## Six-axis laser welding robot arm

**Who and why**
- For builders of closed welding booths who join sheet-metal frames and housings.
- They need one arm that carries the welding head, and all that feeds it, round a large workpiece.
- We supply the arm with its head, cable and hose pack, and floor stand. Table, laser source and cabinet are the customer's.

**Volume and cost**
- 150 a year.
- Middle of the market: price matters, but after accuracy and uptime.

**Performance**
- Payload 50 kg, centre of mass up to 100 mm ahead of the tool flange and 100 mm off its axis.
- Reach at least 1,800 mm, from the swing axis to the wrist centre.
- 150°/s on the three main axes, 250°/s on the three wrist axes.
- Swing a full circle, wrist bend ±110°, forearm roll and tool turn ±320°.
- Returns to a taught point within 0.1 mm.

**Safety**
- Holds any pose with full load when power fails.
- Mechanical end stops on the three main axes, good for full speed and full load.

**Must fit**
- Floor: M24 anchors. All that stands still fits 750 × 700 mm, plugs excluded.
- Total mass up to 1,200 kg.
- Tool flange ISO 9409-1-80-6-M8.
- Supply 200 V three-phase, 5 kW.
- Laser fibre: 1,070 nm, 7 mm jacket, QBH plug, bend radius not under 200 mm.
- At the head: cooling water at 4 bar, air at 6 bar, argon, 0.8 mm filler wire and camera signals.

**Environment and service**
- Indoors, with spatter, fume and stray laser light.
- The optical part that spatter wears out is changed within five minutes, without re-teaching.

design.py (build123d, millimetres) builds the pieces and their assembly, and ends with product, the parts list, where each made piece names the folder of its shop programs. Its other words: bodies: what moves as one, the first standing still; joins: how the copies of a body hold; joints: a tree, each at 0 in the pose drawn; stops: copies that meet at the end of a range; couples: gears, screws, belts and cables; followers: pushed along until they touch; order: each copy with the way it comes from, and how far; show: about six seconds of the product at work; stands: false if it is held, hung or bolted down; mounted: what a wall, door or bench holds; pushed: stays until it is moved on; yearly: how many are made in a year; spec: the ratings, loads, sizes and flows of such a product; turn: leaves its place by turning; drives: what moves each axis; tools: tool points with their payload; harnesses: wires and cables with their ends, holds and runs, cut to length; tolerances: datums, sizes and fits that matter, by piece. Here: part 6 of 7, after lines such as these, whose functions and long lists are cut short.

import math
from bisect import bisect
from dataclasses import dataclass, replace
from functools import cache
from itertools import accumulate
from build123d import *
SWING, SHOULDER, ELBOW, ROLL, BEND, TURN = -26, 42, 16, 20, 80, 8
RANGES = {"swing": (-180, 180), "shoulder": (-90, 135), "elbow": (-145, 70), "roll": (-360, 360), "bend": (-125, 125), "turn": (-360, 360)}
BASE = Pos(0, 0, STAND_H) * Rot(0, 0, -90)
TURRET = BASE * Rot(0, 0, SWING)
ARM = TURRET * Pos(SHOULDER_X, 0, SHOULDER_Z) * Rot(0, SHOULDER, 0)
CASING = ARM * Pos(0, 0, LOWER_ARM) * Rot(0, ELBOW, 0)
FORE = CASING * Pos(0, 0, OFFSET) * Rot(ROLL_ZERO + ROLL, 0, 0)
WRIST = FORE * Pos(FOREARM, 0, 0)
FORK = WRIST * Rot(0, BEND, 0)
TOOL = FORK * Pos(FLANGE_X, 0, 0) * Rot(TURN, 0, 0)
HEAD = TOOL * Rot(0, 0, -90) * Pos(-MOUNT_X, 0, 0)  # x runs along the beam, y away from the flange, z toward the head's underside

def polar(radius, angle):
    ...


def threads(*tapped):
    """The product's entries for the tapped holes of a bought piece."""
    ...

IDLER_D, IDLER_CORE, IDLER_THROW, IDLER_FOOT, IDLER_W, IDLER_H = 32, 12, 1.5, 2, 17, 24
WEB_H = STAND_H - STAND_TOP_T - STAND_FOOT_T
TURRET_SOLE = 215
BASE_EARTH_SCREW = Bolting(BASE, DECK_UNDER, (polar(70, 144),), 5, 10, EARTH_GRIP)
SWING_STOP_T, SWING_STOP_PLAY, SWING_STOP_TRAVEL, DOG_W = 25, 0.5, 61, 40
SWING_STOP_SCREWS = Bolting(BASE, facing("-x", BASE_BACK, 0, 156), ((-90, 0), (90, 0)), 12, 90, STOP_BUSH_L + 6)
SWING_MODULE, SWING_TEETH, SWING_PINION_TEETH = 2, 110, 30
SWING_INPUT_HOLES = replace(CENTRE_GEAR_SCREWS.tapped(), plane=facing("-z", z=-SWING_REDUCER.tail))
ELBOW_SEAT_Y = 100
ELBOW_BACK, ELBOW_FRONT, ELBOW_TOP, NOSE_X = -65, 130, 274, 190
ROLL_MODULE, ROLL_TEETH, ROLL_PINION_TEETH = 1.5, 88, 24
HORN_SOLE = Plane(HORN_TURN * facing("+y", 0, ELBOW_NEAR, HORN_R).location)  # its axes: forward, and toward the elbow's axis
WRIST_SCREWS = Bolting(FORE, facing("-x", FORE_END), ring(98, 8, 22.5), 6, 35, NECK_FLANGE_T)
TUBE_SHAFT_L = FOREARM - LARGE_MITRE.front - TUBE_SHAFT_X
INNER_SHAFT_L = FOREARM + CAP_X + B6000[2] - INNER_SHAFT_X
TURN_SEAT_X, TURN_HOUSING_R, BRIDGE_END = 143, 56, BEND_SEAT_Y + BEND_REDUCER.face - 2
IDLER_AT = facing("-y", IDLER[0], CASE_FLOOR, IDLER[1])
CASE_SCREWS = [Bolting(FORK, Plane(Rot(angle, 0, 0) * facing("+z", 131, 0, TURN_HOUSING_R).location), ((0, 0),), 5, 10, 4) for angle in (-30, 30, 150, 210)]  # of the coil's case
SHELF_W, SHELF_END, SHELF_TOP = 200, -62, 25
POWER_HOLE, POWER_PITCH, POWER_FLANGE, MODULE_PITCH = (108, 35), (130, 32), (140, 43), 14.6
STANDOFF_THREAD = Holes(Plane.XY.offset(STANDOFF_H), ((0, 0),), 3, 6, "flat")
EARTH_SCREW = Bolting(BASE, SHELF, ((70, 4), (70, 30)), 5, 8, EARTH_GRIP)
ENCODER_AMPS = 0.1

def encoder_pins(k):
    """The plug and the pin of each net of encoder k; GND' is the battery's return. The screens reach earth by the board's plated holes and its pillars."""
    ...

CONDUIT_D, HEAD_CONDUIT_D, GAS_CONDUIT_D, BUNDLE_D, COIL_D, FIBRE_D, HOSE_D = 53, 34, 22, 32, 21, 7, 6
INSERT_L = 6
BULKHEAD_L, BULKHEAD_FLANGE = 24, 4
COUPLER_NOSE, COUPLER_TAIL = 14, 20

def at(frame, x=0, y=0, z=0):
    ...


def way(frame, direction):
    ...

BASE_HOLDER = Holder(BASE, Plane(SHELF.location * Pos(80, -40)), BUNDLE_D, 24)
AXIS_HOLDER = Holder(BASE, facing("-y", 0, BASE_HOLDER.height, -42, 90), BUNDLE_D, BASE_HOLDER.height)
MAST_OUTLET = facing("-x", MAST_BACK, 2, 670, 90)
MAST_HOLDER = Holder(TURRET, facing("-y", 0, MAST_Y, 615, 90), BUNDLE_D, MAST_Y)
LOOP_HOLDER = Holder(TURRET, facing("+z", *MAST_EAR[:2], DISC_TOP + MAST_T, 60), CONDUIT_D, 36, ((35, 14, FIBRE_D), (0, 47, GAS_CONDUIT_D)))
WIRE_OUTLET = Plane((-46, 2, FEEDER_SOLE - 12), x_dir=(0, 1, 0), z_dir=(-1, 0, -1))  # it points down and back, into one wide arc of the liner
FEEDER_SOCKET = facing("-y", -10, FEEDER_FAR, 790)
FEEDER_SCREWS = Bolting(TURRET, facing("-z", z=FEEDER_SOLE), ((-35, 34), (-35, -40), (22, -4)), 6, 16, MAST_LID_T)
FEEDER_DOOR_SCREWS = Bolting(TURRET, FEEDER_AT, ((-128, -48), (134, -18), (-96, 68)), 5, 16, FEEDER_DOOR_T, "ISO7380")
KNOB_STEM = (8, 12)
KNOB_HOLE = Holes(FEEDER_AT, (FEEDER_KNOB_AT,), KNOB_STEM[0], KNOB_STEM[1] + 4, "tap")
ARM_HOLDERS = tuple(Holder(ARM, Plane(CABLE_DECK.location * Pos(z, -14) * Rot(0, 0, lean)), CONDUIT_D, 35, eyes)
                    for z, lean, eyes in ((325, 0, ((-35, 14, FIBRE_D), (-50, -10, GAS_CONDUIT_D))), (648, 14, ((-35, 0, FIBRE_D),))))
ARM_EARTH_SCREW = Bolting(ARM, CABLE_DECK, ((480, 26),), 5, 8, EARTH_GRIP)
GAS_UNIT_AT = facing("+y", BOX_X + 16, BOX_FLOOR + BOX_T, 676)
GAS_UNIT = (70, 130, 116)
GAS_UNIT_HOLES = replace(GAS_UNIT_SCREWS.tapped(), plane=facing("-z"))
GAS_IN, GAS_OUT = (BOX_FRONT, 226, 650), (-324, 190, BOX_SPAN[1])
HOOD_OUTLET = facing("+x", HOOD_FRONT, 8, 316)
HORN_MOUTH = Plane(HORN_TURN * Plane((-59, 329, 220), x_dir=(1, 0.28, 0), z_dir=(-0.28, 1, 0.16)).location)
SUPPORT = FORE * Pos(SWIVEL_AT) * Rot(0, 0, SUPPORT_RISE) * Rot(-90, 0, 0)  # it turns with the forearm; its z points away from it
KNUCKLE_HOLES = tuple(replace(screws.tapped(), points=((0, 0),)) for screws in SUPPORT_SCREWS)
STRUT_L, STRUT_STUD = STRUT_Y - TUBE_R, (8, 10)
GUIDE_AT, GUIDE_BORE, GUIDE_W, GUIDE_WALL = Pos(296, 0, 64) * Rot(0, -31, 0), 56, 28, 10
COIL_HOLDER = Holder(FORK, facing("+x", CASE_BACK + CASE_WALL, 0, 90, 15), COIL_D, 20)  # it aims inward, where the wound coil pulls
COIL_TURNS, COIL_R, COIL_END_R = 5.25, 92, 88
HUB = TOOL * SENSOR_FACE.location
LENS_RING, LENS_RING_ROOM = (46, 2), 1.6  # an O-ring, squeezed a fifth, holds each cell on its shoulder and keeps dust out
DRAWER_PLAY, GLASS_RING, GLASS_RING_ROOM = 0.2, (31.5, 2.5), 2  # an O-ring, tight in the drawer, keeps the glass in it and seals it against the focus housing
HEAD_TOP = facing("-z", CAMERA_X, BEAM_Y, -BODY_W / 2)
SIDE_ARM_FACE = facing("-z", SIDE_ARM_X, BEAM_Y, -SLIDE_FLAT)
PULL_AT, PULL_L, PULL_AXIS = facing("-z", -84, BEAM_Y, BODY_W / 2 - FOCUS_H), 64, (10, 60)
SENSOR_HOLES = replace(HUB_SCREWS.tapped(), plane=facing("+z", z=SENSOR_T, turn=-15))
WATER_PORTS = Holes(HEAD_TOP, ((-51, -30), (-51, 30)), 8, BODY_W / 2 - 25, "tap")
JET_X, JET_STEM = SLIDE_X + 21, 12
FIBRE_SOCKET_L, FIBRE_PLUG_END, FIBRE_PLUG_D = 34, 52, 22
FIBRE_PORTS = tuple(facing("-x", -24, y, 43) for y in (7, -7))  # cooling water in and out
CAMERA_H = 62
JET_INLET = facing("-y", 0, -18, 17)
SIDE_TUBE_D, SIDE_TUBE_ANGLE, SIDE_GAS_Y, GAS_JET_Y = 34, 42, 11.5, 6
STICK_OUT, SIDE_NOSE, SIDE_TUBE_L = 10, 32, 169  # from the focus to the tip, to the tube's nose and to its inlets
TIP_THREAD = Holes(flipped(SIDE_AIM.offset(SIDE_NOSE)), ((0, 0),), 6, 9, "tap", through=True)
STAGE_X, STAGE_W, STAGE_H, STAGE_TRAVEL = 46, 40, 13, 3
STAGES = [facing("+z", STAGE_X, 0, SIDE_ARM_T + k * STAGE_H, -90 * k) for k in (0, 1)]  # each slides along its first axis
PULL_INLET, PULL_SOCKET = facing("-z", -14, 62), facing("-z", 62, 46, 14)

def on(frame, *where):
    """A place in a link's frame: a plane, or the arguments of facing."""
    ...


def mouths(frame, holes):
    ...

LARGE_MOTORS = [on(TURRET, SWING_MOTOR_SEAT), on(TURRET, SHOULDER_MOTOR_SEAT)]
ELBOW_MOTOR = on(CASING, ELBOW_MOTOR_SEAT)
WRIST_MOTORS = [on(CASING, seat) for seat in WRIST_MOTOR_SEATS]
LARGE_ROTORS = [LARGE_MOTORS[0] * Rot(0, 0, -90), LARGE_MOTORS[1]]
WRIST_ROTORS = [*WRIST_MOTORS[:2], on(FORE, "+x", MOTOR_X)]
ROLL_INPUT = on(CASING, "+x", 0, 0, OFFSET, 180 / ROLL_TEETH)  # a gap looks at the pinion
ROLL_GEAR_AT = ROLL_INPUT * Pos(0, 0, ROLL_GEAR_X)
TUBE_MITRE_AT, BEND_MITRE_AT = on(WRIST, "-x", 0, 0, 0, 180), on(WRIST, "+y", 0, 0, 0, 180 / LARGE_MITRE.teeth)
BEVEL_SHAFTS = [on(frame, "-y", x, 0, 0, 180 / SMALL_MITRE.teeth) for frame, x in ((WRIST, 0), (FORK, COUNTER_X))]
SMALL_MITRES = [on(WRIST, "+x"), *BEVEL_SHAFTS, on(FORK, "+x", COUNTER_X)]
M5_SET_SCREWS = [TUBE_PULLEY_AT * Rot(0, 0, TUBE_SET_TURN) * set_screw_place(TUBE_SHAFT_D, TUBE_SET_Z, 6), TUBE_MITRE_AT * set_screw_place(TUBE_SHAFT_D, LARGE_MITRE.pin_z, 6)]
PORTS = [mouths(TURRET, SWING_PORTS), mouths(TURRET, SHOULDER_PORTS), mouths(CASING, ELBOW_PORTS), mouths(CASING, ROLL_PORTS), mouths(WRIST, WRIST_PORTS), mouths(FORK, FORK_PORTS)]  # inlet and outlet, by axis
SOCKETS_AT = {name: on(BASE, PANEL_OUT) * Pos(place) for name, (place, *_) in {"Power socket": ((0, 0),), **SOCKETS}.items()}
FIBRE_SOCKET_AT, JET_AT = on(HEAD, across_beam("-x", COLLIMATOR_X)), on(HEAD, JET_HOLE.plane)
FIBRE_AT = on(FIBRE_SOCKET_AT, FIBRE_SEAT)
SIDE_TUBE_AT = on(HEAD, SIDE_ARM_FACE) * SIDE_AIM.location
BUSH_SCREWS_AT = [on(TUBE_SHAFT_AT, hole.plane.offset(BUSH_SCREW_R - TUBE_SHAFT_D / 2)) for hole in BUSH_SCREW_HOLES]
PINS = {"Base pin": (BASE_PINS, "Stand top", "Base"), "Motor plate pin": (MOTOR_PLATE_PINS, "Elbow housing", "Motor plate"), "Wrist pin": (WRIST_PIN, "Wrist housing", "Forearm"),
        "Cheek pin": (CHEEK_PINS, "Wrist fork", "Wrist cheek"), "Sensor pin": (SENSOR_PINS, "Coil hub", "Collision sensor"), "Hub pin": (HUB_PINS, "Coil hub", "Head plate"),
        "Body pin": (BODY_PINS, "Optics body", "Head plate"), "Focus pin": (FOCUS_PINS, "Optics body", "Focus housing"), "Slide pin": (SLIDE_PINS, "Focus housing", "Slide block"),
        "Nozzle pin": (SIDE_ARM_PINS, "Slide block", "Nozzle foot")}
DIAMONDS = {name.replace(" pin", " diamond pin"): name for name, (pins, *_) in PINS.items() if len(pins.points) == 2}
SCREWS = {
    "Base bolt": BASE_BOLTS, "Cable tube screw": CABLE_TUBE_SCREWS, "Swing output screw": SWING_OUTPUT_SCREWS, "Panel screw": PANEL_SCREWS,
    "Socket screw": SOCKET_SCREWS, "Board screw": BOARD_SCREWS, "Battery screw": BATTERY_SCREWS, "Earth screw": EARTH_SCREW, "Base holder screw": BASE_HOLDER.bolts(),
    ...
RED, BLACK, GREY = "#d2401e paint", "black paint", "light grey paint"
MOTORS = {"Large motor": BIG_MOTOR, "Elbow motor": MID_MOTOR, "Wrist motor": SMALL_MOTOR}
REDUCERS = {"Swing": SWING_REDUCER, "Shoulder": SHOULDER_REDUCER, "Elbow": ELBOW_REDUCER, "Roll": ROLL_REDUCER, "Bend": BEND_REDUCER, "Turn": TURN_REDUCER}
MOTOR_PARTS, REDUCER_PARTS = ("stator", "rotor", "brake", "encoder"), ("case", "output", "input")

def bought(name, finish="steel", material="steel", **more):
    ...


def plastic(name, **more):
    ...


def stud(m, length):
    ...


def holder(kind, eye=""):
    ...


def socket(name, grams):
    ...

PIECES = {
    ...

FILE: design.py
    "Signal socket": socket("M23, 17 poles, screened, 60 V, 5 A, coding A", 120), "Process socket": socket("M23, 17 poles, screened, 60 V, 5 A, coding B", 120), "Media socket": socket("3 hose couplings", 260),

    "Standoff": bought("brass board pillar M3, 8 high, with a stud of 6", "brass", "brass", threads=[stud(3, 6), *threads(STANDOFF_THREAD)]),
    "Battery": plastic("lithium encoder battery AA 3.6 V 2.6 Ah in a panel holder with a screw cap", grams=45),
    "Base holder": holder("harness"), "Mast holder": holder("harness"), "Coil holder": holder("harness"), "Head holder": holder("harness"), "Hose holder": holder("hose"),
    "Upper holder": holder("conduit", ", with an eye for a fibre"),
    **{f"{name} holder": holder("conduit", ", with eyes for a fibre and a thin conduit") for name in ("Loop", "Lower")},
    "Guide ring": bought("hinged conduit guide ring, bore 56, on a foot, with a clip for a fibre", "aluminium", "aluminium"),
    "Fibre holder": plastic("slotted guide eye on a foot, bore 14"), **dict.fromkeys(("Mast connector", "Horn connector"), plastic("flanged conduit connector NW 40")),
    "Case holder": holder("conduit NW 25"), "Case gland": bought("slit rubber grommet block 84 x 30 for cables of 20 and 7", "black rubber", "rubber"),
    "Case screw": {"bought": "{0.kind} M{0.m}x{0.length}".format(CASE_SCREWS[0]), "finish": "blackened steel"},
    "Horn insert": {"bought": f"INSERT M5x{INSERT_L}"},
    **{name: bought("multi-coupling for conduit NW 25, 14 poles and 5 hose ways, with bend guard spiral", finish, "PA6")
       for name, finish in (("Hood socket", "black plastic"), ("Hood connector", "black plastic"), ("Conduit spring", "grey plastic"))},
    "Support swivel": bought("dress pack swivel bracket with a saddle for a 110 tube", "aluminium", "aluminium", threads=threads(*KNUCKLE_HOLES)),
    "Support strut": bought("dress pack strut with a knuckle and an M8 stud", "zinc steel",
                            threads=[{**stud(*STRUT_STUD), "from": (0, 0, -STRUT_L), "to": (0, 0, -STRUT_L - STRUT_STUD[1])}, *threads(*KNUCKLE_HOLES)]),
    "Box nut": {"bought": "CLINCH M6"}, **{f"{name} nut": {"bought": "CLINCH M5"} for name in ("Hood", "Guard", "Tray", "Support")},
    "Edge guard": bought("rubber edge channel for 3 sheet, 250 long", "black rubber", "rubber"),
    "Hinge pin half": bought("weld-on hinge 8 x 50", RED), "Hinge socket half": bought("weld-on hinge 8 x 50", RED),
    **{name: bought("filler wire feeder 24 V 60 W for a 100 spool", finish, "aluminium", **more)
       for name, finish, more in (("Wire feeder", "#e8801a paint", {"grams": 3900, "threads": threads(FEEDER_SCREWS.tapped(), FEEDER_DOOR_SCREWS.tapped(), KNOB_HOLE)}), ("Feeder door", BLACK, {"grams": 460}))},
    "Feeder knob": bought("knob 30 with an M8 stem", "aluminium", "aluminium", grams=40, threads=[stud(*KNOB_STEM)]),
    "Gas unit": bought("shield gas flow meter with needle valve, 25 l/min", GREY, "aluminium", grams=1400, threads=threads(GAS_UNIT_HOLES)),
    "Collision sensor": bought("collision sensor 24 V, ISO 9409-1-80", "black anodised aluminium", "aluminium", grams=1900, threads=threads(SENSOR_HOLES)),
    **dict.fromkeys(("Fibre socket", "Fibre plug"), bought("right-angle QBH fibre connector, water-cooled, with interlock contacts", "stainless steel", "stainless steel 304")),
    "Collimating lens": bought("fused silica lens f 100 in a cell 50 x 12, coated for 1070 nm", "clear", "glass"), "Lens ring": {"bought": "ORING {}x{}".format(*LENS_RING)},
    "Focusing lens": bought("fused silica lens f 300 in a cell 50 x 24, coated for 1070 nm", "clear", "glass"), "Cover glass": bought("cover glass 36 x 3, coated for 1070 nm", "clear", "glass"),
    "Glass ring": {"bought": "ORING {}x{}".format(*GLASS_RING)}, "Jet nozzle": bought("angled flat fan air nozzle M8 for a 6 mm hose, 6 bar", "nickel", "brass", threads=[stud(8, JET_STEM)]),
    "Camera": bought("coaxial seam camera 24 V 4 W with beam splitter", "black anodised aluminium", "aluminium", grams=650),
    "Water fitting": bought("push-in fitting M8 for a 6 mm water hose", "nickel", "brass", threads=[stud(8, 8)]),
    **dict.fromkeys(("Nozzle foot", "Nozzle saddle", "Side nozzle"), bought("side nozzle for filler wire and shield gas, on a cross slide with self-locking feed screws, 6 x 6 of travel", "aluminium", "aluminium")),
    "Wire tip": bought("wire guide tip M6 for 0.8 wire", "copper", "copper", threads=[stud(6, 8)]),
    "Pull drive": bought("filler wire pull drive 24 V 20 W with straightening rolls, for 0.8 wire", "aluminium", "aluminium", grams=620)}
PIECES["Side nozzle"] = {**PIECES["Side nozzle"], "threads": threads(TIP_THREAD)}
for name, unit in REDUCERS.items():
    PIECES[f"{name} reducer output"]["threads"] = threads(unit.output_holes())
PIECES["Swing reducer input"]["threads"] = threads(SWING_INPUT_HOLES)

COUNTS = {**{name: len(bolting.points) for name, bolting in SCREWS.items()},
          **dict.fromkeys(("Eye bolt", "Standoff", "Bend motor washer", "Mast washer", "Tray washer", "Horn washer", "Wall plug, thread sealant", "Bush set screw, thread lock", "Case screw"), 4),
          "Box nut": 3, "Tray nut": 6, "Base plug, thread sealant": 8,
          **dict.fromkeys(("Side web", "Cross web", "Hinge pin half", "Hinge socket half", "Roll gear pin", "Guard nut", "Horn insert", "Stop bush", "Buffer", "Elbow buffer",
                           "Tube shaft key", "Steady bush", "Grommet", "Lens ring", "Support nut", "Water fitting", "Hood nut", "Hose holder", "Stop pad"), 2)}


def copies(*names):
    """A piece's name stands for all its copies."""
    return [copy for name in names for copy in ([f"{name}-{k + 1}" for k in range(COUNTS.get(name, 1))] if name in PIECES else [name])]


def motor(name, k=1, parts=("stator", "brake", "encoder")):
    return [f"{name} motor {part}-{k}" for part in parts]


def rotor(name, k=1):
    return motor(name, k, ("rotor", "key"))


def ports(*axes):
    return [f"{name}-{k}" for k in axes for name in ("Grease nipple", "Grease plug, thread sealant")]


def bevel_train(k):
    """What turns with bevel shaft k."""
    return [f"Bevel shaft-{k}", f"Small mitre gear-{k + 1}", f"Small mitre pin-{k + 1}", f"Bevel shim-{k}", f"Inner ring 6003-{2 * k - 1}", f"Inner ring 6003-{2 * k}", f"Pulley key-{k}", f"Wrist pulley-{k}", f"Pulley washer-{k}"]


BODIES = {
    "base": copies("Base"),
    "swing stop": copies("Swing stop", "Stop pad"),
    "turret": copies("Turret", "Swing reducer case", "Swing case screw", "Swing seal", *motor("Large", 1), "Swing motor screw", *ports(1, 2),
                     "Shoulder reducer case", "Shoulder case screw", *motor("Large", 2), "Shoulder motor screw", "Buffer", "Buffer screw", "Buffer post", "Rear buffer screw",
                     "Cable mast", "Mast lid", "Mast screw", "Mast washer", "Mast holder", "Mast holder screw", "Mast door", "Mast door screw", "Mast connector", "Mast outlet screw", "Wire feeder", "Feeder door", "Feeder knob", "Feeder screw", "Feeder door screw",
                     "Conduit guard", "Guard screw", "Loop holder", "Loop holder screw"),
    "lower arm": copies("Lower arm", "Shoulder reducer output", "Shoulder output screw", "Elbow reducer output", "Elbow output screw", "Arm cover", "Arm cover screw", "Cover plug-1",
                        "Cable plate", "Cable plate screw", "Earth washer-4", "Arm earth screw", "Lower holder", "Upper holder", "Lower holder screw", "Upper holder screw", "Conduit cover", "Conduit cover screw",
                        "Gas box", "Grommet", "Box nut", "Box screw", "Gas unit", "Gas unit screw", "Box door", "Window pane", "Hinge pin half", "Hinge socket half", "Door screw"),
    "elbow housing": copies("Elbow housing", "Elbow reducer case", "Elbow case screw", *motor("Elbow"), "Elbow motor screw", "Roll reducer case", "Roll case screw",
                            "Outer ring 6005-1", "Outer ring 6807", "Motor plate", "Motor plate pin", "Motor plate diamond pin", "Motor plate screw", *motor("Wrist", 1), *motor("Wrist", 2), *motor("Wrist", 3), "Wrist motor screw",
                            "Bend motor screw", "Bend motor washer", "Tray nut", "Edge guard", "Bend belt", "Belt lid", "Belt lid screw", "Wall plug, thread sealant", "Wall seal", "Pinion seal", *ports(3, 4),
                            "Elbow dog", "Dog screw", "Elbow buffer", "Elbow buffer screw", "Rear elbow buffer screw",
                            "Dress tray", "Tray screw", "Tray washer", "Tray spacer", "Tray side screw", "Motor guard", "Guard nut", "Motor guard screw",
                            "Conduit horn", "Horn screw", "Horn washer", "Horn insert", "Horn connector", "Horn connector screw",
                            "Fibre holder-1", "Fibre holder screw", "Dress hood", "Hood nut", "Hood screw", "Hood socket", "Hood connector", "Hood outlet screw", "Conduit spring", "Joint shield", "Shield screw"),
    "forearm": copies("Forearm", "Roll reducer output", "Forearm screw", "Support swivel", "Swivel screw", "Support strut", "Conduit support", "Support nut", "Support screw", "Far support screw", "Guide ring", "Guide screw",
                      "Wrist housing", "Wrist pin", "Wrist screw", "Outer ring 6005-2", "Outer ring 6005-3", "Outer ring 6003-1", "Outer ring 6003-2", "Bore circlip-1", "Inner ring 6810", "Wrist seal", "Bevel seal-1",
                      "Wrist cap", "Outer ring 6000", "Cap circlip", "End cover", "Cap screw", "Bend reducer case", "Bend case screw", *ports(5)),
    "wrist fork": copies("Wrist fork", "Outer ring 6810", "Wrist cheek", "Cheek pin", "Cheek diamond pin", "Cheek screw", "Bend reducer output", "Bend output screw", "Outer ring 6003-3", "Outer ring 6003-4",
                         "Bore circlip-2", "Bevel seal-2", "Wrist belt", "Idler hub", "Idler screw, thread lock", "Belt cover", "Belt cover screw", "Cover plug-2", "Turn reducer case", "Turn case screw", *ports(6),
                         "Coil case", "Case screw", "Case holder", "Case holder screw", "Case gland", "Coil holder", "Coil holder screw",
                         "Spout lid", "Spout lid screw", "Coil lid", "Coil lid screw"),
    "head": copies("Tool flange", "Turn reducer output", "Tool flange screw", "Tool pin", "Collision sensor", "Sensor screw", "Head plate", "Head plate screw", "Coil hub", "Hub screw",
                   "Body screw", "Optics body", "Collimator", "Collimator screw", "Fibre socket", "Fibre plug", "Fibre socket screw", "Collimating lens", "Focusing lens", "Lens ring",
                   "Camera", "Camera screw", "Water fitting", "Water plug, thread sealant", *(f"{name} {pin}" for name in ("Sensor", "Hub", "Body", "Focus", "Slide", "Nozzle") for pin in ("pin", "diamond pin")),
                   "Focus lid", "Focus lid screw", "Head holder", "Head holder screw", "Jet nozzle", "Glass ring", "Hose holder", "Rear hose screw", "Front hose screw",
                   "Focus housing", "Focus screw", "Slide block", "Slide screw", "Glass drawer", "Cover glass", "Drawer set screw", "Nozzle", "Nozzle screw",
                   "Nozzle foot", "Side nozzle screw", "Pull drive", "Pull drive screw", "Head cover", "Head cover screw"),
    "nozzle saddle": copies("Nozzle saddle"),
    "side nozzle": copies("Side nozzle", "Wire tip"),
    "swing input": copies("Swing reducer input", "Centre gear", "Centre gear screw, thread lock"),
    "swing rotor": copies(*rotor("Large", 1), "Swing pinion", "Hub set screw, thread lock-1"),
    "shoulder rotor": copies(*rotor("Large", 2), "Shoulder reducer input"),
    "elbow rotor": copies(*rotor("Elbow"), "Elbow reducer input"),
    "roll input": copies("Roll reducer input", "Roll gear", "Roll gear pin", "Outer ring 6805", "Roll seal"),
    "roll rotor": copies(*rotor("Wrist", 1), "Roll pinion", "Hub set screw, thread lock-2", "Inner ring 6807"),
    "bend input": copies("Bend reducer input", "Bend mitre gear", "Bend mitre pin"),
    "tube shaft": copies("Tube shaft", "Tube shaft key", "Tube set screw, thread lock-1", "Tube set screw, thread lock-2", "Tube mitre gear", "Tube pulley", "Shaft circlip", "Steady bush", "Inner ring 6805",
                         "Bush set screw, thread lock", "Inner seal", "Tube shim", *(f"Inner ring 6005-{k}" for k in (1, 2, 3))),
    "bend rotor": copies(*rotor("Wrist", 2), "Motor pulley", "Hub set screw, thread lock-3"),
    "idler": copies("Idler roller"),
    "turn input": copies("Turn reducer input", "Small mitre gear-4", "Small mitre pin-4"),
    "counter shaft": copies(*bevel_train(2), "Counter pulley screw, thread lock"),
    "cross shaft": copies(*bevel_train(1), "Cross pulley screw, thread lock"),
    "turn rotor": copies(*rotor("Wrist", 3), "Coupling", "Hub set screw, thread lock-4", "Inner shaft", "Small mitre gear-1", "Small mitre pin-1", "Inner shim", "Inner ring 6000")}

# Each bearing has one ring pressed and the other sliding, so that the wrist and the motors draw out. The round dowels are m6 in H7 and are drawn at their nominal size
PRESSED = [("Swing seal-1", "Turret-1"), ("Wall seal-1", "Elbow housing-1"), ("Pinion seal-1", "Elbow housing-1"), ("Roll seal-1", "Roll gear-1"), ("Wrist seal-1", "Wrist housing-1"),
           ("Inner seal-1", "Tube shaft-1"), ("Bevel seal-1", "Wrist housing-1"), ("Bevel seal-2", "Wrist fork-1"), ("Tube grommet-1", "Cable tube-1"),
           ("Outer ring 6005-1", "Elbow housing-1"), ("Inner ring 6807-1", "Roll pinion-1"), ("Outer ring 6805-1", "Roll gear-1"),
           *((name, "Wrist housing-1") for name in ("Outer ring 6005-2", "Outer ring 6005-3", "Inner ring 6810-1")),
           *((f"Inner ring 6003-{k}", f"Bevel shaft-{(k + 1) // 2}") for k in (1, 2, 3, 4)), ("Inner ring 6000-1", "Inner shaft-1"), ("End cover-1", "Wrist cap-1"),
           *((pin, "Roll gear-1") for pin in copies("Roll gear pin")), ("Bend mitre pin-1", "Bend mitre gear-1"),
           *((f"Small mitre pin-{k}", f"Small mitre gear-{k}") for k in (1, 2, 3, 4)), *((pin, f"{host}-1") for name, (_, host, _) in PINS.items() for pin in copies(name)), ("Tool pin-1", "Tool flange-1"),
           *((f"{name}-1", f"{PINS[pair][1]}-1") for name, pair in DIAMONDS.items()),
           *((nut, f"{sheet}-1") for name, sheet in (("Box nut", "Gas box"), ("Hood nut", "Dress hood"), ("Guard nut", "Motor guard"), ("Tray nut", "Dress tray"), ("Support nut", "Conduit support"),
                                                   ("Horn insert", "Conduit horn"))
             for nut in copies(name))]
PUSHED = [("Outer ring 6807-1", "Elbow housing-1"), *((f"Inner ring {name}", "Tube shaft-1") for name in ("6005-1", "6005-2", "6005-3", "6805-1"))]
JOINS = [*([*pair, "press"] for pair in PRESSED + PUSHED),
         *([web, plate, "weld"] for web in copies("Side web", "Cross web", "Cable duct") for plate in ("Stand foot-1", "Stand top-1")),
         *([half, "Gas box-1", "weld"] for half in copies("Hinge pin half")), *([half, "Box door-1", "weld"] for half in copies("Hinge socket half")),
         ["Mast lid-1", "Cable mast-1", "weld"],
         ["Window pane-1", "Box door-1", "glue"], ["Panel shelf-1", "Connector panel-1", "weld"]]


def hinge(name, link, moves, frame, direction, pose=0):
    joint = {"name": name, "type": "hinge", "on": link, "moves": moves or name, "at": at(frame), "axis": way(frame, direction)}
    return {**joint, "range": [end - pose for end in RANGES[name]]} if name in RANGES else joint


NOZZLE_SLIDES = (("nozzle saddle", "head", copies("Nozzle foot", "Nozzle saddle")), ("side nozzle", "nozzle saddle", copies("Nozzle saddle", "Side nozzle")))
JOINTS = [
    hinge("swing", "base", "turret", TURRET * Pos(0, 0, TURRET_SOLE), "+z", SWING),
    hinge("shoulder", "turret", "lower arm", ARM, "+y", SHOULDER),
    hinge("elbow", "lower arm", "elbow housing", CASING * Pos(0, ELBOW_SEAT_Y), "+y", ELBOW),
    hinge("roll", "elbow housing", "forearm", FORE * Pos(NOSE_X, 0), "+x", ROLL),
    hinge("bend", "forearm", "wrist fork", WRIST, "+y", BEND),
    hinge("turn", "wrist fork", "head", FORK * Pos(TURN_SEAT_X, 0), "+x", TURN),
    {**hinge("swing stop", "base", None, on(BASE, SWING_STOP_SCREWS.plane), "+x"), "type": "slide", "range": [-SWING_STOP_TRAVEL, SWING_STOP_TRAVEL]},
    *({**hinge(moves, link, None, on(on(HEAD, SIDE_ARM_FACE), stage), "+x"), "type": "slide", "range": [-STAGE_TRAVEL, STAGE_TRAVEL], "holds_by": pair}
      for (moves, link, pair), stage in zip(NOZZLE_SLIDES, STAGES)),
    hinge("swing input", "turret", None, TURRET * Pos(0, 0, TURRET_SOLE), "+z"),
    hinge("swing rotor", "turret", None, LARGE_ROTORS[0], "-z"),
    hinge("shoulder rotor", "turret", None, LARGE_ROTORS[1], "+z"),
    hinge("elbow rotor", "elbow housing", None, ELBOW_MOTOR, "+z"),
    hinge("roll input", "elbow housing", None, ROLL_GEAR_AT, "+z"),
    hinge("roll rotor", "elbow housing", None, WRIST_ROTORS[0], "+z"),
    hinge("bend input", "forearm", None, BEND_MITRE_AT, "+z"),
    hinge("tube shaft", "forearm", None, TUBE_MITRE_AT, "-z"),
    hinge("bend rotor", "elbow housing", None, WRIST_ROTORS[1], "+z"),
    hinge("turn input", "wrist fork", None, SMALL_MITRES[3], "+z"),
    hinge("counter shaft", "wrist fork", None, BEVEL_SHAFTS[1], "+z"),
    hinge("idler", "wrist fork", None, on(FORK, IDLER_AT.offset(IDLER_FOOT)), "+z"),
    hinge("cross shaft", "forearm", None, BEVEL_SHAFTS[0], "+z"),
    hinge("turn rotor", "forearm", None, SMALL_MITRES[0], "+z")]


def geared(follows, drive, ratio, *between):
    return {"follows": follows, "drive": drive, "ratio": ratio, "between": copies(*between)}


def reduced(follows, name, sign, moved="output"):
    return {**geared(follows, name.lower(), sign * REDUCERS[name].ratio, f"{name} reducer input", f"{name} reducer {moved}"), "unit": True}


COUPLES = [
    reduced("swing input", "Swing", -1), geared("swing rotor", "swing input", -SWING_TEETH / SWING_PINION_TEETH, "Swing pinion", "Centre gear"),
    reduced("shoulder rotor", "Shoulder", 1), reduced("elbow rotor", "Elbow", -1),
    reduced("roll input", "Roll", 1), geared("roll rotor", "roll input", -ROLL_TEETH / ROLL_PINION_TEETH, "Roll pinion", "Roll gear"),
    reduced("bend input", "Bend", -1), geared("tube shaft", "bend input", 1, "Tube mitre gear", "Bend mitre gear"),
    {"follows": "bend rotor", "drive": "tube shaft", "between": copies("Motor pulley", "Tube pulley"), "belt": "Bend belt-1"},
    reduced("turn input", "Turn", -1), geared("counter shaft", "turn input", -1, "Small mitre gear-3", "Small mitre gear-4"),
    {"follows": "cross shaft", "drive": "counter shaft", "between": ["Wrist pulley-1", "Wrist pulley-2"], "belt": "Wrist belt-1"},
    {"follows": "idler", "drive": "counter shaft", "between": ["Idler roller-1", "Wrist pulley-2"], "belt": "Wrist belt-1", "crossed": True},
    geared("turn rotor", "cross shaft", -1, "Small mitre gear-1", "Small mitre gear-2")]


def drive(joint, name, k, rated, peak, speed, **more):
    return {"joint": joint, "by": motor(name, k, ("stator", "rotor")), "rated": rated, "peak": peak, "speed": speed, "brake": True, **more}


# Rated and peak lie within both the reducer's limit and the motor's torque through the gearing. Motor 6 turns with the bend as well as the roll
DRIVES = [drive("swing", "Large", 1, 1900, 4900, 150), drive("shoulder", "Large", 2, 3100, 7800, 150), drive("elbow", "Elbow", 1, 1070, 2690, 150),
          drive("roll", "Wrist", 1, 180, 500, 250), drive("bend", "Wrist", 2, 170, 430, 250, **{"with": "roll"}), drive("turn", "Wrist", 3, 85, 200, 250, **{"with": "roll"})]


# ---------------------------------------------------------------- order of assembly
def put(names, frame=None, direction="+z", travel=0):
    step = {"put": copies(*([names] if isinstance(names, str) else names))}
    return {**step, "from": way(frame, direction), "travel": travel} if frame else step


def led(name, frame, *moves):
    """Along several straight moves, from its place outward."""
    return {**put(name), "path": [way(frame, move) for move in moves]}


def laid(name, how):
    return {**put(name), "in_place": how}


def fasten(name):
    bolting = SCREWS[name]
    return put(name, on(bolting.frame, bolting.plane), "+z", bolting.length + 1)


def set_in(name, screws):
    return put(name, on(SCREWS[screws].frame, SCREWS[screws].plane), "+z", INSERT_L + 2)


def press_in(name):
    pins = PINS[name][0]
    return put([name, *(diamond for diamond, pair in DIAMONDS.items() if pair == name)], on(pins.frame, pins.plane), "+z", pins.length)


def fit(names, by, travel=30):
    """Brings the piece from the side of the screws' heads, and screws it down."""
    return [put(names, on(SCREWS[by].frame, SCREWS[by].plane), "+z", travel), fasten(by)]


def group(name, first, *steps):
    return {"group": name, "steps": [put(first), *steps]}


def reducer(name):
    return [f"{name} reducer {part}" for part in REDUCER_PARTS]


def bearing(size, k=1):
    return [f"{side} ring {size}-{k}" for side in ("Inner", "Outer")]


def keyed_motor(title, name, k, place, hub=None, set_screw=0):
    steps = [put(hub, place, "+z", 70), put(f"Hub set screw, thread lock-{set_screw}", place, "+y", 20)] if hub else []
    return group(title, motor(name, k, MOTOR_PARTS), put(f"{name} motor key-{k}", place, "+x", 15), *steps)


def pinned_mitre(k):
    return [put(f"Small mitre gear-{k}", SMALL_MITRES[k - 1], "+z" if k == 1 else "-z", 35), put(f"Small mitre pin-{k}", SMALL_MITRES[k - 1], "+x", 30)]


def bevel_group(title, k):
    place = BEVEL_SHAFTS[k - 1]
    return group(title, f"Bevel shaft-{k}", *pinned_mitre(k + 1), put(f"Bevel seal-{k}", place, "+z", 60), put(f"Bevel shim-{k}", place, "+z", 55),
                 put(bearing(6003, 2 * k - 1), place, "+z", 55), put(bearing(6003, 2 * k), place, "+z", 45), put(f"Pulley key-{k}", place, "+x", 10))


def greased(axis, travel=15):
    return put(ports(axis), PORTS[axis - 1][0], "+z", travel)


# The stand lies on trestles while axis 1 is screwed on through its opening
ORDER = [
    put("Stand foot"), put("Side web", BASE, "+z", 30), put("Cross web", BASE, "+z", WEB_H + 5), put("Stand top", BASE, "+z", 30), put("Cable duct", BASE, "+y", 60),
    press_in("Base pin"), *fit("Base", "Base bolt"), put("Eye bolt", BASE, "+z", 60), put("Base plug, thread sealant", BASE, "+z", 80),
    group("swing reducer", reducer("Swing"), *fit("Centre gear", "Centre gear screw, thread lock")), group("turret", "Turret", *fit("@swing reducer", "Swing case screw", 60)),
    put("@turret", BASE, "+z", 100), put("Swing output screw", BASE, "-z", 300), put("Cable tube", BASE, "-z", 470), put("Cable tube screw", BASE, "-z", 300), put("Swing seal", BASE, "+z", 30),
    put("Tube grommet", BASE, "+z", 20), put("Earth washer-3", BASE, "-z", 300), put("Base earth screw", BASE, "-z", 300), group("axis bracket", "Axis bracket", *fit("Base holder-2", "Axis holder screw", 10)),
    put("@axis bracket", BASE, "-z", 200), put("Axis bracket screw", BASE, "-z", 200), group("swing stop", "Swing stop", put("Stop pad-1", BASE, "+y", 10), put("Stop pad-2", BASE, "-y", 10)),
    put("@swing stop", BASE, "-x", 30), *fit("Stop bush", "Swing stop screw", 70),
    group("panel", "Connector panel", put("Panel shelf", BASE, "+x", 10), put("Panel gasket", BASE, "+x", 200), *fit(SOCKETS_AT, "Socket screw"), put("Standoff", BASE, "+z", 10), *fit("Encoder board", "Board screw", 10), *fit("Battery", "Battery screw", 60),
          *fit("Base holder-1", "Base holder screw", 10), *fit(["Earth washer-1", "Earth washer-2"], "Earth screw", 5)),

    keyed_motor("swing motor", "Large", 1, LARGE_ROTORS[0], "Swing pinion", 1), *fit("@swing motor", "Swing motor screw", 70), greased(1),
    *fit(reducer("Shoulder"), "Shoulder case screw", 100), keyed_motor("shoulder motor", "Large", 2, LARGE_ROTORS[1]), *fit("@shoulder motor", "Shoulder motor screw", 190), greased(2, 135),
    *fit("Buffer-1", "Buffer screw"), *fit("Lower arm", "Shoulder output screw", 80),

    group("roll reducer", reducer("Roll"), put("Roll gear", ROLL_INPUT, "-z", 30), put("Roll gear pin-1", ROLL_INPUT, "+x", 15), put("Roll gear pin-2", ROLL_INPUT, "-x", 15),
          put("Roll seal", ROLL_INPUT, "-z", 20), put(bearing(6805), ROLL_INPUT, "-z", 15)),
    keyed_motor("elbow motor", "Elbow", 1, ELBOW_MOTOR),
    group("elbow", "Elbow housing", put("Wall plug, thread sealant", CASING, "-x", 70), *fit(reducer("Elbow"), "Elbow case screw", 170), *fit("@elbow motor", "Elbow motor screw", 130),
          put("Pinion seal", FORE, "-x", 90), *fit("@roll reducer", "Roll case screw", 190), *fit("Elbow dog", "Dog screw"),
          *fit("Elbow buffer-1", "Elbow buffer screw", 10), *fit("Elbow buffer-2", "Rear elbow buffer screw", 10), greased(3), greased(4)),
    put("@elbow", ARM, "-y", 60), fasten("Elbow output screw"), *fit("Arm cover", "Arm cover screw"), put("Cover plug-1", ARM, "+y", 10), *fit("Forearm", "Forearm screw"),

    group("tube shaft", "Tube shaft", put("Steady bush-1", FORE, "-x", 360), put("Steady bush-2", FORE, "+x", 310),
          *(put(copy, place, "+z", 10) for copy, place in zip(copies("Bush set screw, thread lock"), BUSH_SCREWS_AT)), put("Inner seal", FORE, "+x", 10), put("Shaft circlip", FORE, "+x", 100)),
    group("inner shaft", "Inner shaft", *pinned_mitre(1), put("Inner shim", WRIST, "+x", 15), put("Wrist cap", WRIST, "+x", 15), put(bearing(6000), WRIST, "+x", 35),
          put("Cap circlip", WRIST, "+x", 30), put("End cover", WRIST, "+x", 10)),
    bevel_group("cross shaft", 1), bevel_group("counter shaft", 2),
    group("bend reducer", reducer("Bend"), put("Bend mitre gear", WRIST, "-y", 30), put("Bend mitre pin", BEND_MITRE_AT, "+x", 45)),
    group("turn reducer", reducer("Turn"), *pinned_mitre(4)),
    group("wrist", "Wrist housing", put(bearing(6005, 2), WRIST, "-x", 80), put(bearing(6005, 3), WRIST, "+x", 110), put("@tube shaft", WRIST, "-x", 160),
          put("Wrist seal", WRIST, "-x", TUBE_SHAFT_L - 120), put("Tube shim", WRIST, "+x", 110),
          led("Tube shaft key-2", WRIST, (0, -5, 0), (110, 0, 0)), put("Tube mitre gear", WRIST, "+x", 100), put("Tube set screw, thread lock-2", TUBE_MITRE_AT, "+y", 45),
          put("@cross shaft", WRIST, "-y", 70), put("Bore circlip-1", WRIST, "-y", 35), put("@inner shaft", WRIST, "+x", INNER_SHAFT_L + 30), fasten("Cap screw"),
          *fit("@bend reducer", "Bend case screw", 60), greased(5), put(bearing(6810), WRIST, "-y", 35), put("Wrist fork", WRIST, "-y", 190),
          put("@counter shaft", WRIST, "-y", 100), put("Bore circlip-2", WRIST, "-y", 45), put(["Wrist pulley-1", "Wrist pulley-2"], WRIST, "-y", 45), laid("Wrist belt", "wound"),
          *fit(["Idler hub", "Idler roller"], "Idler screw, thread lock", 35),
          put(["Pulley washer-1", "Pulley washer-2"], WRIST, "-y", 15), fasten("Cross pulley screw, thread lock"), fasten("Counter pulley screw, thread lock"), *fit("Belt cover", "Belt cover screw"),
          put("Cover plug-2", WRIST, "-y", 10), press_in("Cheek pin"), *fit("Wrist cheek", "Cheek screw"), fasten("Bend output screw"),
          *fit("@turn reducer", "Turn case screw", 50), *fit("Tool flange", "Tool flange screw"), put("Tool pin", TOOL, "+x", 12), greased(6), press_in("Wrist pin")),
    put("@wrist", FORE, "+x", 900),
    *(led(copy, on(FORE, WRIST_SCREWS.plane), (0, 0, WRIST_SCREWS.length + 1), (x, y, 0)) for copy, (x, y) in zip(copies("Wrist screw"), WRIST_SCREWS.points)),

    put("Wall seal", FORE, "-x", 90), put(bearing(6005), FORE, "-x", 80),
    led("Tube shaft key-1", FORE, (0, -5, 0), (-70, 0, 0)), put("Tube pulley", FORE, "-x", 70), put("Tube set screw, thread lock-1", M5_SET_SCREWS[0], "+z", 150),
    laid("Bend belt", "wound"), press_in("Motor plate pin"), *fit("Motor plate", "Motor plate screw"),
    group("roll pinion", "Roll pinion", put(bearing(6807), FORE, "-x", 70)), keyed_motor("roll motor", "Wrist", 1, WRIST_ROTORS[0], "@roll pinion", 2),
    keyed_motor("bend motor", "Wrist", 2, WRIST_ROTORS[1], "Motor pulley", 3), keyed_motor("turn motor", "Wrist", 3, WRIST_ROTORS[2], "Coupling", 4),
    put("@bend motor", FORE, "-x", 60), *fit("Bend motor washer", "Bend motor screw", 5),
    put("@roll motor", FORE, "-x", 120), put("@turn motor", FORE, "-x", 60), fasten("Wrist motor screw"), *fit("Belt lid", "Belt lid screw"),

    group("mast", "Cable mast", put("Mast lid", TURRET, "+z", 10), *fit("Mast holder", "Mast holder screw"), *fit("Mast connector", "Mast outlet screw"),
          put("Wire feeder", TURRET, "+z", 40), led("Feeder screw", TURRET, (0, 0, -45), (0, -200, 0)), *fit("Feeder door", "Feeder door screw"), put("Feeder knob", TURRET, "+y", 25)),
    put("@mast", BASE, "+z", 30), *fit("Mast washer", "Mast screw", 5), *fit("Loop holder", "Loop holder screw"), *fit("Conduit guard", "Guard screw"),
    put("Buffer post", BASE, "+z", 20), *fit("Buffer-2", "Rear buffer screw"),
    group("gas box", "Gas box", led(["Box nut-1", "Box nut-2"], ARM, (-5, 0, 0), (0, 100, 0)), led("Box nut-3", ARM, (5, 0, 0), (0, 40, 0)), put("Hinge pin half", ARM, "+x", 10),
          put("Grommet-1", ARM, "+x", 10), put("Grommet-2", ARM, "+z", 10), put("Gas unit", ARM, "+y", 140), fasten("Gas unit screw")),
    group("cable plate", "Cable plate", put("@gas box", ARM, "-x", 30), put("Box screw", ARM, "+x", 40), *fit("Lower holder-1", "Lower holder screw"), *fit("Upper holder-1", "Upper holder screw"),
          *fit("Earth washer-4", "Arm earth screw", 5)),
    *fit("@cable plate", "Cable plate screw"),
    group("horn", "Conduit horn", set_in("Horn insert", "Horn connector screw"), *fit("Horn connector", "Horn connector screw")), put("@horn", CASING, "+y", 30),
    led(["Horn washer-1", "Horn washer-2"], on(CASING, HORN_SOLE), (0, 0, 5), (0, -100, 0)), put(["Horn washer-3", "Horn washer-4"], CASING, "+y", 5),
    led(["Horn screw-1", "Horn screw-2"], on(CASING, HORN_SOLE), (0, 0, 20), (0, -100, 0)), put(["Horn screw-3", "Horn screw-4"], CASING, "+y", 20),
    group("tray", "Dress tray", put("Tray nut", CASING, "-z", 10), put("Edge guard", CASING, "+z", 10)),
    put("@tray", CASING, "+z", 30), *fit("Tray washer", "Tray screw", 5), put("Tray spacer", CASING, "+x", 40), fasten("Tray side screw"),
    group("motor guard", "Motor guard", put("Guard nut", CASING, "-y", 10)), put("@motor guard", CASING, "-x", 90), fasten("Motor guard screw"),
    *fit("Joint shield", "Shield screw"), *fit("Fibre holder", "Fibre holder screw"),
    group("hood", "Dress hood", put("Hood nut", CASING, "-x", 140), *fit("Hood socket", "Hood outlet screw")), *fit("@hood", "Hood screw"),
    put("Hood connector", CASING, "+x", 20), put("Conduit spring", CASING, "+x", 20),
    *fit("Support swivel", "Swivel screw"), put("Support strut", FORE, "+y", STRUT_STUD[1] + 2),
    group("support", "Conduit support", put("Support nut", SUPPORT, "-z", 10)), put("@support", SUPPORT, "+z", 40), fasten("Support screw"), fasten("Far support screw"),

    group("coil case", "Coil case", *fit("Case holder", "Case holder screw"), put("Case gland", FORK, "+x", 20), *fit("Coil holder", "Coil holder screw", 10)),
    put("@coil case", FORK, "+x", 60), *(put(copy, screws.places()[0], "+z", screws.length + 1) for copy, screws in zip(copies("Case screw"), CASE_SCREWS)),
    *fit("Collision sensor", "Sensor screw", 100), group("hub", "Coil hub", press_in("Sensor pin"), press_in("Hub pin")), *fit("@hub", "Hub screw", 60),
    group("collimator", "Collimator", put("Collimating lens", HEAD, "+x", 20), put("Lens ring-1", HEAD, "+x", 5), *fit("Fibre socket", "Fibre socket screw")),
    group("focus", "Focus housing", put("Focusing lens", HEAD, "-x", 45), put("Lens ring-2", HEAD, "-x", 5), press_in("Slide pin"), *fit("Focus lid", "Focus lid screw"), *fit("Head holder", "Head holder screw"),
          *fit("Hose holder-2", "Front hose screw"), *fit("Pull drive", "Pull drive screw")),
    group("drawer", "Glass drawer", put("Cover glass", HEAD, "-x", 10), put("Glass ring", HEAD, "-x", 5)),
    group("head", "Optics body", press_in("Focus pin"), press_in("Body pin"), *fit("@collimator", "Collimator screw"), *fit("@focus", "Focus screw"), *fit("Slide block", "Slide screw"),
          put("@drawer", HEAD, "+z", 90), put("Drawer set screw", HEAD, "+y", 30), put("Jet nozzle", HEAD, "+y", 25), *fit("Nozzle", "Nozzle screw"),
          press_in("Nozzle pin"), *fit(["Nozzle foot", "Nozzle saddle", "Side nozzle"], "Side nozzle screw"), put("Wire tip", SIDE_TUBE_AT, "-z", 10),
          *fit("Camera", "Camera screw", 80), put("Water fitting", HEAD, "-z", 12), put("Water plug, thread sealant", HEAD, "-y", 12), *fit("Hose holder-1", "Rear hose screw"), *fit("Head plate", "Body screw")),
    *fit("@head", "Head plate screw"), put("Fibre plug", FIBRE_AT, "+z", 30),
    put("Spout lid", FORK, "+z", 140), fasten("Spout lid screw"), put("Coil lid", FORK, "-z", 140),
    led("Coil lid screw-1", FORK, (10, 0, 0), (0, -220, 0)), led(["Coil lid screw-2", "Coil lid screw-3"], FORK, (10, 0, 0), (0, 0, -160)), put("Head cover", HEAD, "-z", 200), fasten("Head cover screw"),
    group("door", "Box door", put("Hinge socket half", ARM, "+x", 10), put("Window pane", ARM, "-y", 10)), put("@door", ARM, "+z", 20), fasten("Door screw"),
    *fit("Guide ring", "Guide screw"), *fit("Conduit cover", "Conduit cover screw", 90), *fit("Mast door", "Mast door screw", 5), *fit("@panel", "Panel screw", 200)]


# ---------------------------------------------------------------- wiring
# The cabinet is left out. It holds the six amplifiers, the brake relays and the two-channel stop circuit, which cuts the amplifiers, drops the brakes and shuts the laser.
# 200 V three-phase, from each axis's amplifier by the power socket: at the drives' rated torque 22 A to motor 1, 33 A to motor 2, 11.5 A to motor 3 and 4.4 A to motors 4 to 6; up to three times that for seconds.
# 24 V, from each axis's brake relay by the power socket: 0.9 A to brakes 1 and 2, 0.5 A to the others.
# Earth, by the leading contacts of the power socket's frame, to the panel and the lower arm, and from the panel to the base; each motor's lies beside its phases. Mast and tray lie under contact washers. All screens are earthed at the panel.
# 5 V, 0.6 A, from the controller by the signal socket and the board's fuse, to the six encoders; 3.6 V from the battery keeps their count.
# 24 V, from the cell's I/O by the process socket, each behind a fuse of its own in the cabinet: 3.15 A to the wire feeder, 1 A to the pull drive, 0.5 A to the camera, 0.1 A to each stop channel through the collision sensor.
# Cooling water and the cross-jet's air come by the media socket from the cell's solenoid valves. The water passes the fibre's plug and then the optics body; the gas unit's needle valve sets the shield gas.
# The fibre and the gas hose hang in a bight from a spring balancer on the booth's roof, over axis 1. The fibre's interlock pair shuts the laser if it breaks or its plug is loose
# The wrist's conduit wears first: it parts from the arm's at the multi-coupling in the hood. The fibre lies beside the conduits in hinged eyes and clips, and joins the wrist's harness in the coil.
def end(copy, by, place, point, out, leaves=None, **more):
    return {"on": f"{copy}" if "-" in copy else f"{copy}-1", "by": by, "at": at(place, *point), "out": way(place, out), **({"exit": way(place, leaves)} if leaves else {}), **more}


def grip(copy, place, z):
    return {"by": copy, "at": at(place, z=z), "along": way(place, "+z")}


def fork(frame, point, along):
    return {"at": at(frame, *point), "along": way(frame, along)}


def through(frame, *points):
    return [at(frame, *p) for p in points]


def cable(kind, start, stop, cores):
    """cores: net, pin at the near end, pin at the far end, colour, amps."""
    return {"kind": kind, "from": start, "to": stop, "cores": [[net, str(near), str(far), colour, amps] for net, near, far, colour, amps in cores]}


def hose(start, stop, kind="PU hose"):
    return {"kind": kind, "d": HOSE_D, "from": start, "to": stop}


def earth(bolting, name, out, k=0):
    return end(f"{name}-{k + 1}", "ring M5", on(bolting.frame, bolting.plane), (*bolting.points[k], 0), out, row=way(on(bolting.frame, bolting.plane), "+z"))


STRAIGHT = None, None
# By axis: the motor, its copy and place, its plug, the ways that its two plugs are angled, its wires, the amps of its windings and of its brake
SERVOS = [("Large", 1, LARGE_MOTORS[0], "M40 6", ("-z", "-z"), 6, 22, 0.9), ("Large", 2, LARGE_MOTORS[1], "M40 6", STRAIGHT, 16, 33, 0.9), ("Elbow", 1, ELBOW_MOTOR, "M23 6", STRAIGHT, 2.5, 11.5, 0.5),
          ("Wrist", 1, WRIST_MOTORS[0], "M12 power 6", STRAIGHT, 0.75, 4.4, 0.5), ("Wrist", 2, WRIST_MOTORS[1], "M12 power 6", ("-y", "-y"), 0.75, 4.4, 0.5), ("Wrist", 3, WRIST_MOTORS[2], "M12 power 6", STRAIGHT, 0.75, 4.4, 0.5)]
# The harness is threaded from above with bare contacts, which then go into their housings
THREADED = {"fitted_in_place": True}
SOCKET_ENDS = {name.split()[0].lower(): end("Connector panel", "M23 17", SOCKETS_AT[name], (0, 0, -22), "-z", drawn=f"{name}-1", amps=5, **more) for name, more in (("Process socket", THREADED), ("Signal socket", {}))}
# The power socket's modules: place in the frame, poles, the amps and the largest wire of a contact. Motor 2 has two modules of 2 poles, and the wrist's motors and the brakes one each
MODULES = {"power 2": (-2, 4, 70, 22), "power 1": (-0.5, 4, 40, 6), "power 3": (0.5, 8, 16, 4), "wrist power": (1.5, 12, 10, 2.5), "brakes": (2.5, 12, 10, 2.5)}
# The contacts of U, V, W, earth, brake + and brake - in each motor plug's standard insert. The M40's, marked U, V, W, earth, + and -, are counted in that order; the M23's earth is its third, the M12's its sixth
MOTOR_PINS = {"M40 6": (1, 2, 3, 4, 5, 6), "M23 6": (1, 2, 6, 3, 4, 5), "M12 power 6": (1, 2, 3, 6, 4, 5)}
HOOD_AT = on(CASING, HOOD_OUTLET)

ENDS = {
    **{name: end("Connector panel", f"heavy-duty {poles}", SOCKETS_AT["Power socket"], (place * MODULE_PITCH, 0, -22), "-z", drawn="Power socket-1", amps=amps, mm2=mm2, **THREADED)
       for name, (place, poles, amps, mm2) in MODULES.items()},
    **{f"frame earth {k}": end("Power socket", "ferrule", SOCKETS_AT["Power socket"], (side * 3.4 * MODULE_PITCH, -10, -22), "-z") for k, side in ((1, 1), (2, -1))},
    "process": SOCKET_ENDS["process"], "media": end("Media socket", "fitting", SOCKETS_AT["Media socket"], (0, 0, -22), "-z", pitch=8, row=way(BASE, "+y")),
    "panel earth": earth(EARTH_SCREW, "Earth screw", "-x", 1), "panel bond": earth(EARTH_SCREW, "Earth screw", "-x"),
    "base earth": earth(BASE_EARTH_SCREW, "Base earth screw", (*Vector(BASE_EARTH_SCREW.points[0]).normalized(),)),
    "arm earth": earth(ARM_EARTH_SCREW, "Arm earth screw", "-x"),
    **{ref: {"board": "Encoder board-1", "ref": ref, "keyed": "label", **THREADED} for ref in ("J2", "J3")},
    "feeder": end("Wire feeder", "M12 power 2", on(TURRET, FEEDER_SOCKET), (0, 0, 0), "+z", "-y"), "wire": end("Wire feeder", "fitting", on(TURRET, WIRE_OUTLET), (0, 0, 0), "+z"),
    "gas out": end("Gas unit", "fitting", ARM, (-248, 142, GAS_UNIT_AT.origin.Z - GAS_UNIT[1] / 2), "-z"),
    "hood": end("Dress hood", "M23 14", HOOD_AT, (0, 0, -COUPLER_TAIL), "-z", drawn="Hood socket-1", **THREADED), "hood wire": end("Hood socket", "fitting", HOOD_AT, (-5, 13, -COUPLER_TAIL), "-z")}
WIRES = [["PE", f"{near}.1", f"{far}.1", f"{mm2} mm2 PTFE green-yellow"] for near, far, mm2 in (("frame earth 1", "panel earth", 10), ("panel bond", "base earth", 10), ("frame earth 2", "arm earth", 2.5))]
CABLES, DATA_CABLE = [], "3x2x0.14 screened robot cable"
for k, (size, copy, place, by, angled, mm2, amps, brake) in enumerate(SERVOS):
    n, servo = k + 1, MOTORS[f"{size} motor"]
    ENDS[f"motor {n}"] = end(f"{size} motor brake-{copy}", by, place, servo.power_socket, "+x", angled[0], keyed=f"coding {n}")
    ENDS[f"encoder {n}"] = end(f"{size} motor encoder-{copy}", "M12 8", place, servo.signal_socket, "+x", angled[1], keyed=f"coding {n}")
    leads = [*((f"{phase}{n}", mm2, "black", amps) for phase in "UVW"), ("PE", mm2, "green-yellow", 0), (f"BRAKE{n}+", 0.5, "red", brake), (f"BRAKE{n}-", 0.5, "blue", brake)]
    contacts = [f"power {n}.{pin}" if n < 4 else f"wrist power.{4 * (n - 4) + pin}" for pin in (1, 2, 3, 4)] + [f"brakes.{2 * k + pin}" for pin in (1, 2)]
    WIRES += [[net, contact, f"motor {n}.{pin}", f"{section} mm2 PTFE flex 600 V {colour}", load] for contact, pin, (net, section, colour, load) in zip(contacts, MOTOR_PINS[by], leads)]
    cores = zip(encoder_pins(k).items(), ("red", "black", "orange", "white", "blue", "green", "screen"))
    CABLES.append(cable(DATA_CABLE, encoder_pins(k)["+5V"][0], f"encoder {n}", [(net.rstrip("'"), pin, far, colour, ENCODER_AMPS * (far < 3)) for far, ((net, (_, pin)), colour) in enumerate(cores, 1)]))
WIRES += [[net, f"process.{pin}", f"feeder.{pin}", f"0.75 mm2 flex {colour}", 2.5] for pin, (net, colour) in enumerate((("FEED+", "brown"), ("FEED-", "blue")), 1)]
# The head's two cables: kind, first pin in the process socket and the multi-coupling, cores
HEAD_CABLES = {"camera": (DATA_CABLE, 3, [("+24V", "red", 0.2), ("0V", "black", 0.2), ("TX+", "orange", 0), ("TX-", "white", 0), ("RX+", "blue", 0), ("RX-", "green", 0), ("SCREEN", "screen", 0)]),
               "sensor": ("4x0.14 screened robot cable", 10, [("STOP1", "brown", 0.05), ("STOP1_RETURN", "white", 0.05), ("STOP2", "black", 0.05), ("STOP2_RETURN", "blue", 0.05), ("SCREEN", "screen", 0)])}
LINER = "PTFE wire liner hose"
PULL_CORES = (("PULL+", "brown", 0.8), ("PULL-", "blue", 0.8))
WIRES += [[net, f"process.{14 + pin}", f"hood.{pin}", f"0.25 mm2 PTFE flex {colour}", amps] for pin, (net, colour, amps) in enumerate(PULL_CORES, 1)]
CABLES += [*(cable(kind, "process", "hood", [(net, pin, pin, *core) for pin, (net, *core) in enumerate(cores, first)]) for kind, first, cores in HEAD_CABLES.values()),
           *(hose("media", "hood") for _ in ("water in", "water out", "air")), hose("gas out", "hood"), hose("wire", "hood wire", LINER)]

HOLDS = {
    "panel": fork(BASE, (-135, -40, SHELF_TOP + BASE_HOLDER.height), "+x"), "base": BASE_HOLDER.hold("Base holder-1"), "axis": AXIS_HOLDER.hold("Base holder-2"), "mast": MAST_HOLDER.hold("Mast holder-1"),
    "turret": fork(TURRET, (-10, -110, 690), "-y"), "outlet": grip("Mast connector-1", on(TURRET, MAST_OUTLET), BULKHEAD_L / 2), "loop": LOOP_HOLDER.hold("Loop holder-1"),
    "arm foot": ARM_HOLDERS[0].hold("Lower holder-1"), "arm top": ARM_HOLDERS[1].hold("Upper holder-1"), "horn": grip("Horn connector-1", on(CASING, HORN_MOUTH), BULKHEAD_L / 2),
    "inlet": fork(CASING, (-118, 90, 244), "-x"), "elbow": fork(CASING, (-175, 66, 60), "-z")}


def covered(cover, *via):
    return {"via": list(via), "cover": cover}


def guided():
    """Through the ring on the forearm, in which it slides."""
    return at(SUPPORT * GUIDE_AT)


def coil():
    """Eight points a turn. It winds at a nearly even radius from its holder on the case, and rises through the lid to its holder on the head."""
    def eased(u):
        return (u := min(u, 1)) ** 2 * (3 - 2 * u)

    for turns in (k / 8 for k in range(1, round(8 * COIL_TURNS))):
        z, y = polar(COIL_R + (COIL_HOLDER.plane.origin.Z - COIL_R) * (1 - eased(turns / 0.6)) + (COIL_END_R - COIL_R) * (1 - eased((COIL_TURNS - turns) / 0.6)), -360 * turns)
        yield at(FORK, 200 + 63 * turns / COIL_TURNS + 24 * max(0, 1 - (COIL_TURNS - turns) / 0.4) ** 2, y, z)


# By axis: the branch that its leads leave, and their lengths to motor and encoder
LEADS = {1: ("turret", 225, 180), 2: ("turret", 255, 315), 3: ("elbow", 345, 395), 4: ("elbow", 180, 190), 5: ("elbow", 170, 180), 6: ("elbow", 100, 170)}
PANEL_LEADS = {"power 2": 105, "power 1": 110, "power 3": 115, "wrist power": 125, "brakes": 135, "frame earth 2": 100, "panel bond": 62, "process": 140, "media": 125}
RUNS = [
    *([name, length, "panel"] for name, length in PANEL_LEADS.items()), ["frame earth 1", 130, "panel earth"], ["panel", 165, "base earth"],
    ["J2", 170, *through(BASE, (-176, 20, 95)), "panel"], ["J3", 165, *through(BASE, (-165, 20, 95)), "panel"], ["panel", 43, "base"],
    # The loop under axis 1 stands still, and lets the panel be drawn out; the straight above it takes the twist
    covered("sleeve", "base", 485, *through(BASE, (0, -40, 49), (60, -36, 44), (110, -27, 14), (128, -18, -40), (112, -9, -92), (64, -3, -116), (18, 0, -96)), "axis",
            662, *through(BASE, (0, 0, 100), (0, 0, 400)), "mast"),
    covered("sleeve", "mast", 170, *through(TURRET, (0, -40, 690)), "turret"), covered("sleeve", "turret", 105, "feeder"),
    covered("sleeve", "mast", 222, *through(TURRET, (-42, 0, 661), (-105, 0, 660)), "outlet"), ["wire", 160, *through(TURRET, (-90, 2, 688)), "outlet"],
    *(run for n, (branch, power, signal) in LEADS.items() for run in (covered("sleeve", branch, power, f"motor {n}"), [branch, signal, f"encoder {n}"])),
    covered("conduit 40", "outlet", 600, *through(TURRET, (-290, 2, 640), (-325, 2, 530), (-290, 16, 405), (-218, 70, 349)), "loop",
            1025, *through(TURRET, (-88, 273, 320), (24, 361, 295), (159, 396, 330), (261, 379, 430), (318, 324, 553), (366, 267, 678)), "arm foot", 325, "arm top",
            651, *through(ARM, (-18, 263, 737), (-8, 315, 796), (16, 379, 839), (34, 442, 885), (39, 484, 951), (37, 479, 1025), (49, 426, 1071)), "horn"),
    ["arm foot", 165, *through(ARM, (22, 232, 390)), "arm earth"],
    covered("sleeve", "horn", 426, *through(on(CASING, HORN_SOLE), (-30, -9, 195), (-4, 0, 140), (0, 0, 70), (-16, 0, 22), (-58, 0, 3), (-130, 0, 3)), "inlet"),
    covered("sleeve", "inlet", 215, *through(CASING, (-165, 78, 200)), "elbow"),
    covered("sleeve", "inlet", 195, *through(CASING, (-156, 66, 256), (-158, 44, 290), (-135, 18, 314)), "hood"), ["inlet", 225, *through(CASING, (-165, 62, 258), (-166, 36, 298), (-135, 8, 330)), "hood wire"],
    # The hose slides in its grommet, and draws what the elbow needs from a bight in the gas box
    covered("white sleeve", "gas out", 1210, *through(ARM, (-248, 142, 520), (-256, 148, 476), (-280, 166, 462), (-304, 184, 476), (-316, 190, 520), (GAS_OUT[0], 190, 640), GAS_OUT, (-314, 180, 878), (-300, 146, 981), (-264, 99, 1072), (-194, 50, 1137), (-98, 17, 1175)), "hood")]

WATER_ENDS = [end(f"Water fitting-{k + 1}", "fitting", place, (0, 0, 18), "+z") for k, place in enumerate(mouths(HEAD, WATER_PORTS))]
PLUG_ENDS = [end("Fibre plug", "fitting", on(FIBRE_AT, port), (0, 0, 0), "+z") for port in FIBRE_PORTS]
PULL = on(HEAD, PULL_AT)


def from_the_roof(*point):
    return {"by": "open", "body": "turret", "at": at(TURRET, *point), "out": way(TURRET, "-z")}


WRIST_HARNESS = {
    "name": "Wrist", "after": "Fibre plug-1",
    "ends": {"hood": end("Hood socket", "M23 14", HOOD_AT, (0, 0, BULKHEAD_L), "+z", drawn="Hood connector-1"), "water in": PLUG_ENDS[1], "water out": WATER_ENDS[1],
             "camera": end("Camera", "M12 8", on(HEAD, HEAD_TOP), (-22, 0, CAMERA_H - 11), "-x"), "sensor": end("Collision sensor", "M8 5", HUB, (0, 0, 0), "+z", after="Hub screw-1"),
             "air": end("Jet nozzle", "fitting", on(JET_AT, JET_INLET), (0, 0, 0), "+z"), "gas": end("Side nozzle", "fitting", SIDE_TUBE_AT, (SIDE_GAS_Y, 0, SIDE_TUBE_L), "+z"),
             "wire": end("Pull drive", "fitting", on(PULL, PULL_INLET), (0, 0, 0), "+z"), "pull": end("Pull drive", "M8 3", on(PULL, PULL_SOCKET), (0, 0, 0), "+z"),
             "laser": from_the_roof(-374, 36, 585), "fibre": end("Fibre socket", "mould", FIBRE_AT, (0, 0, FIBRE_PLUG_END), "+z", drawn="Fibre plug-1")},
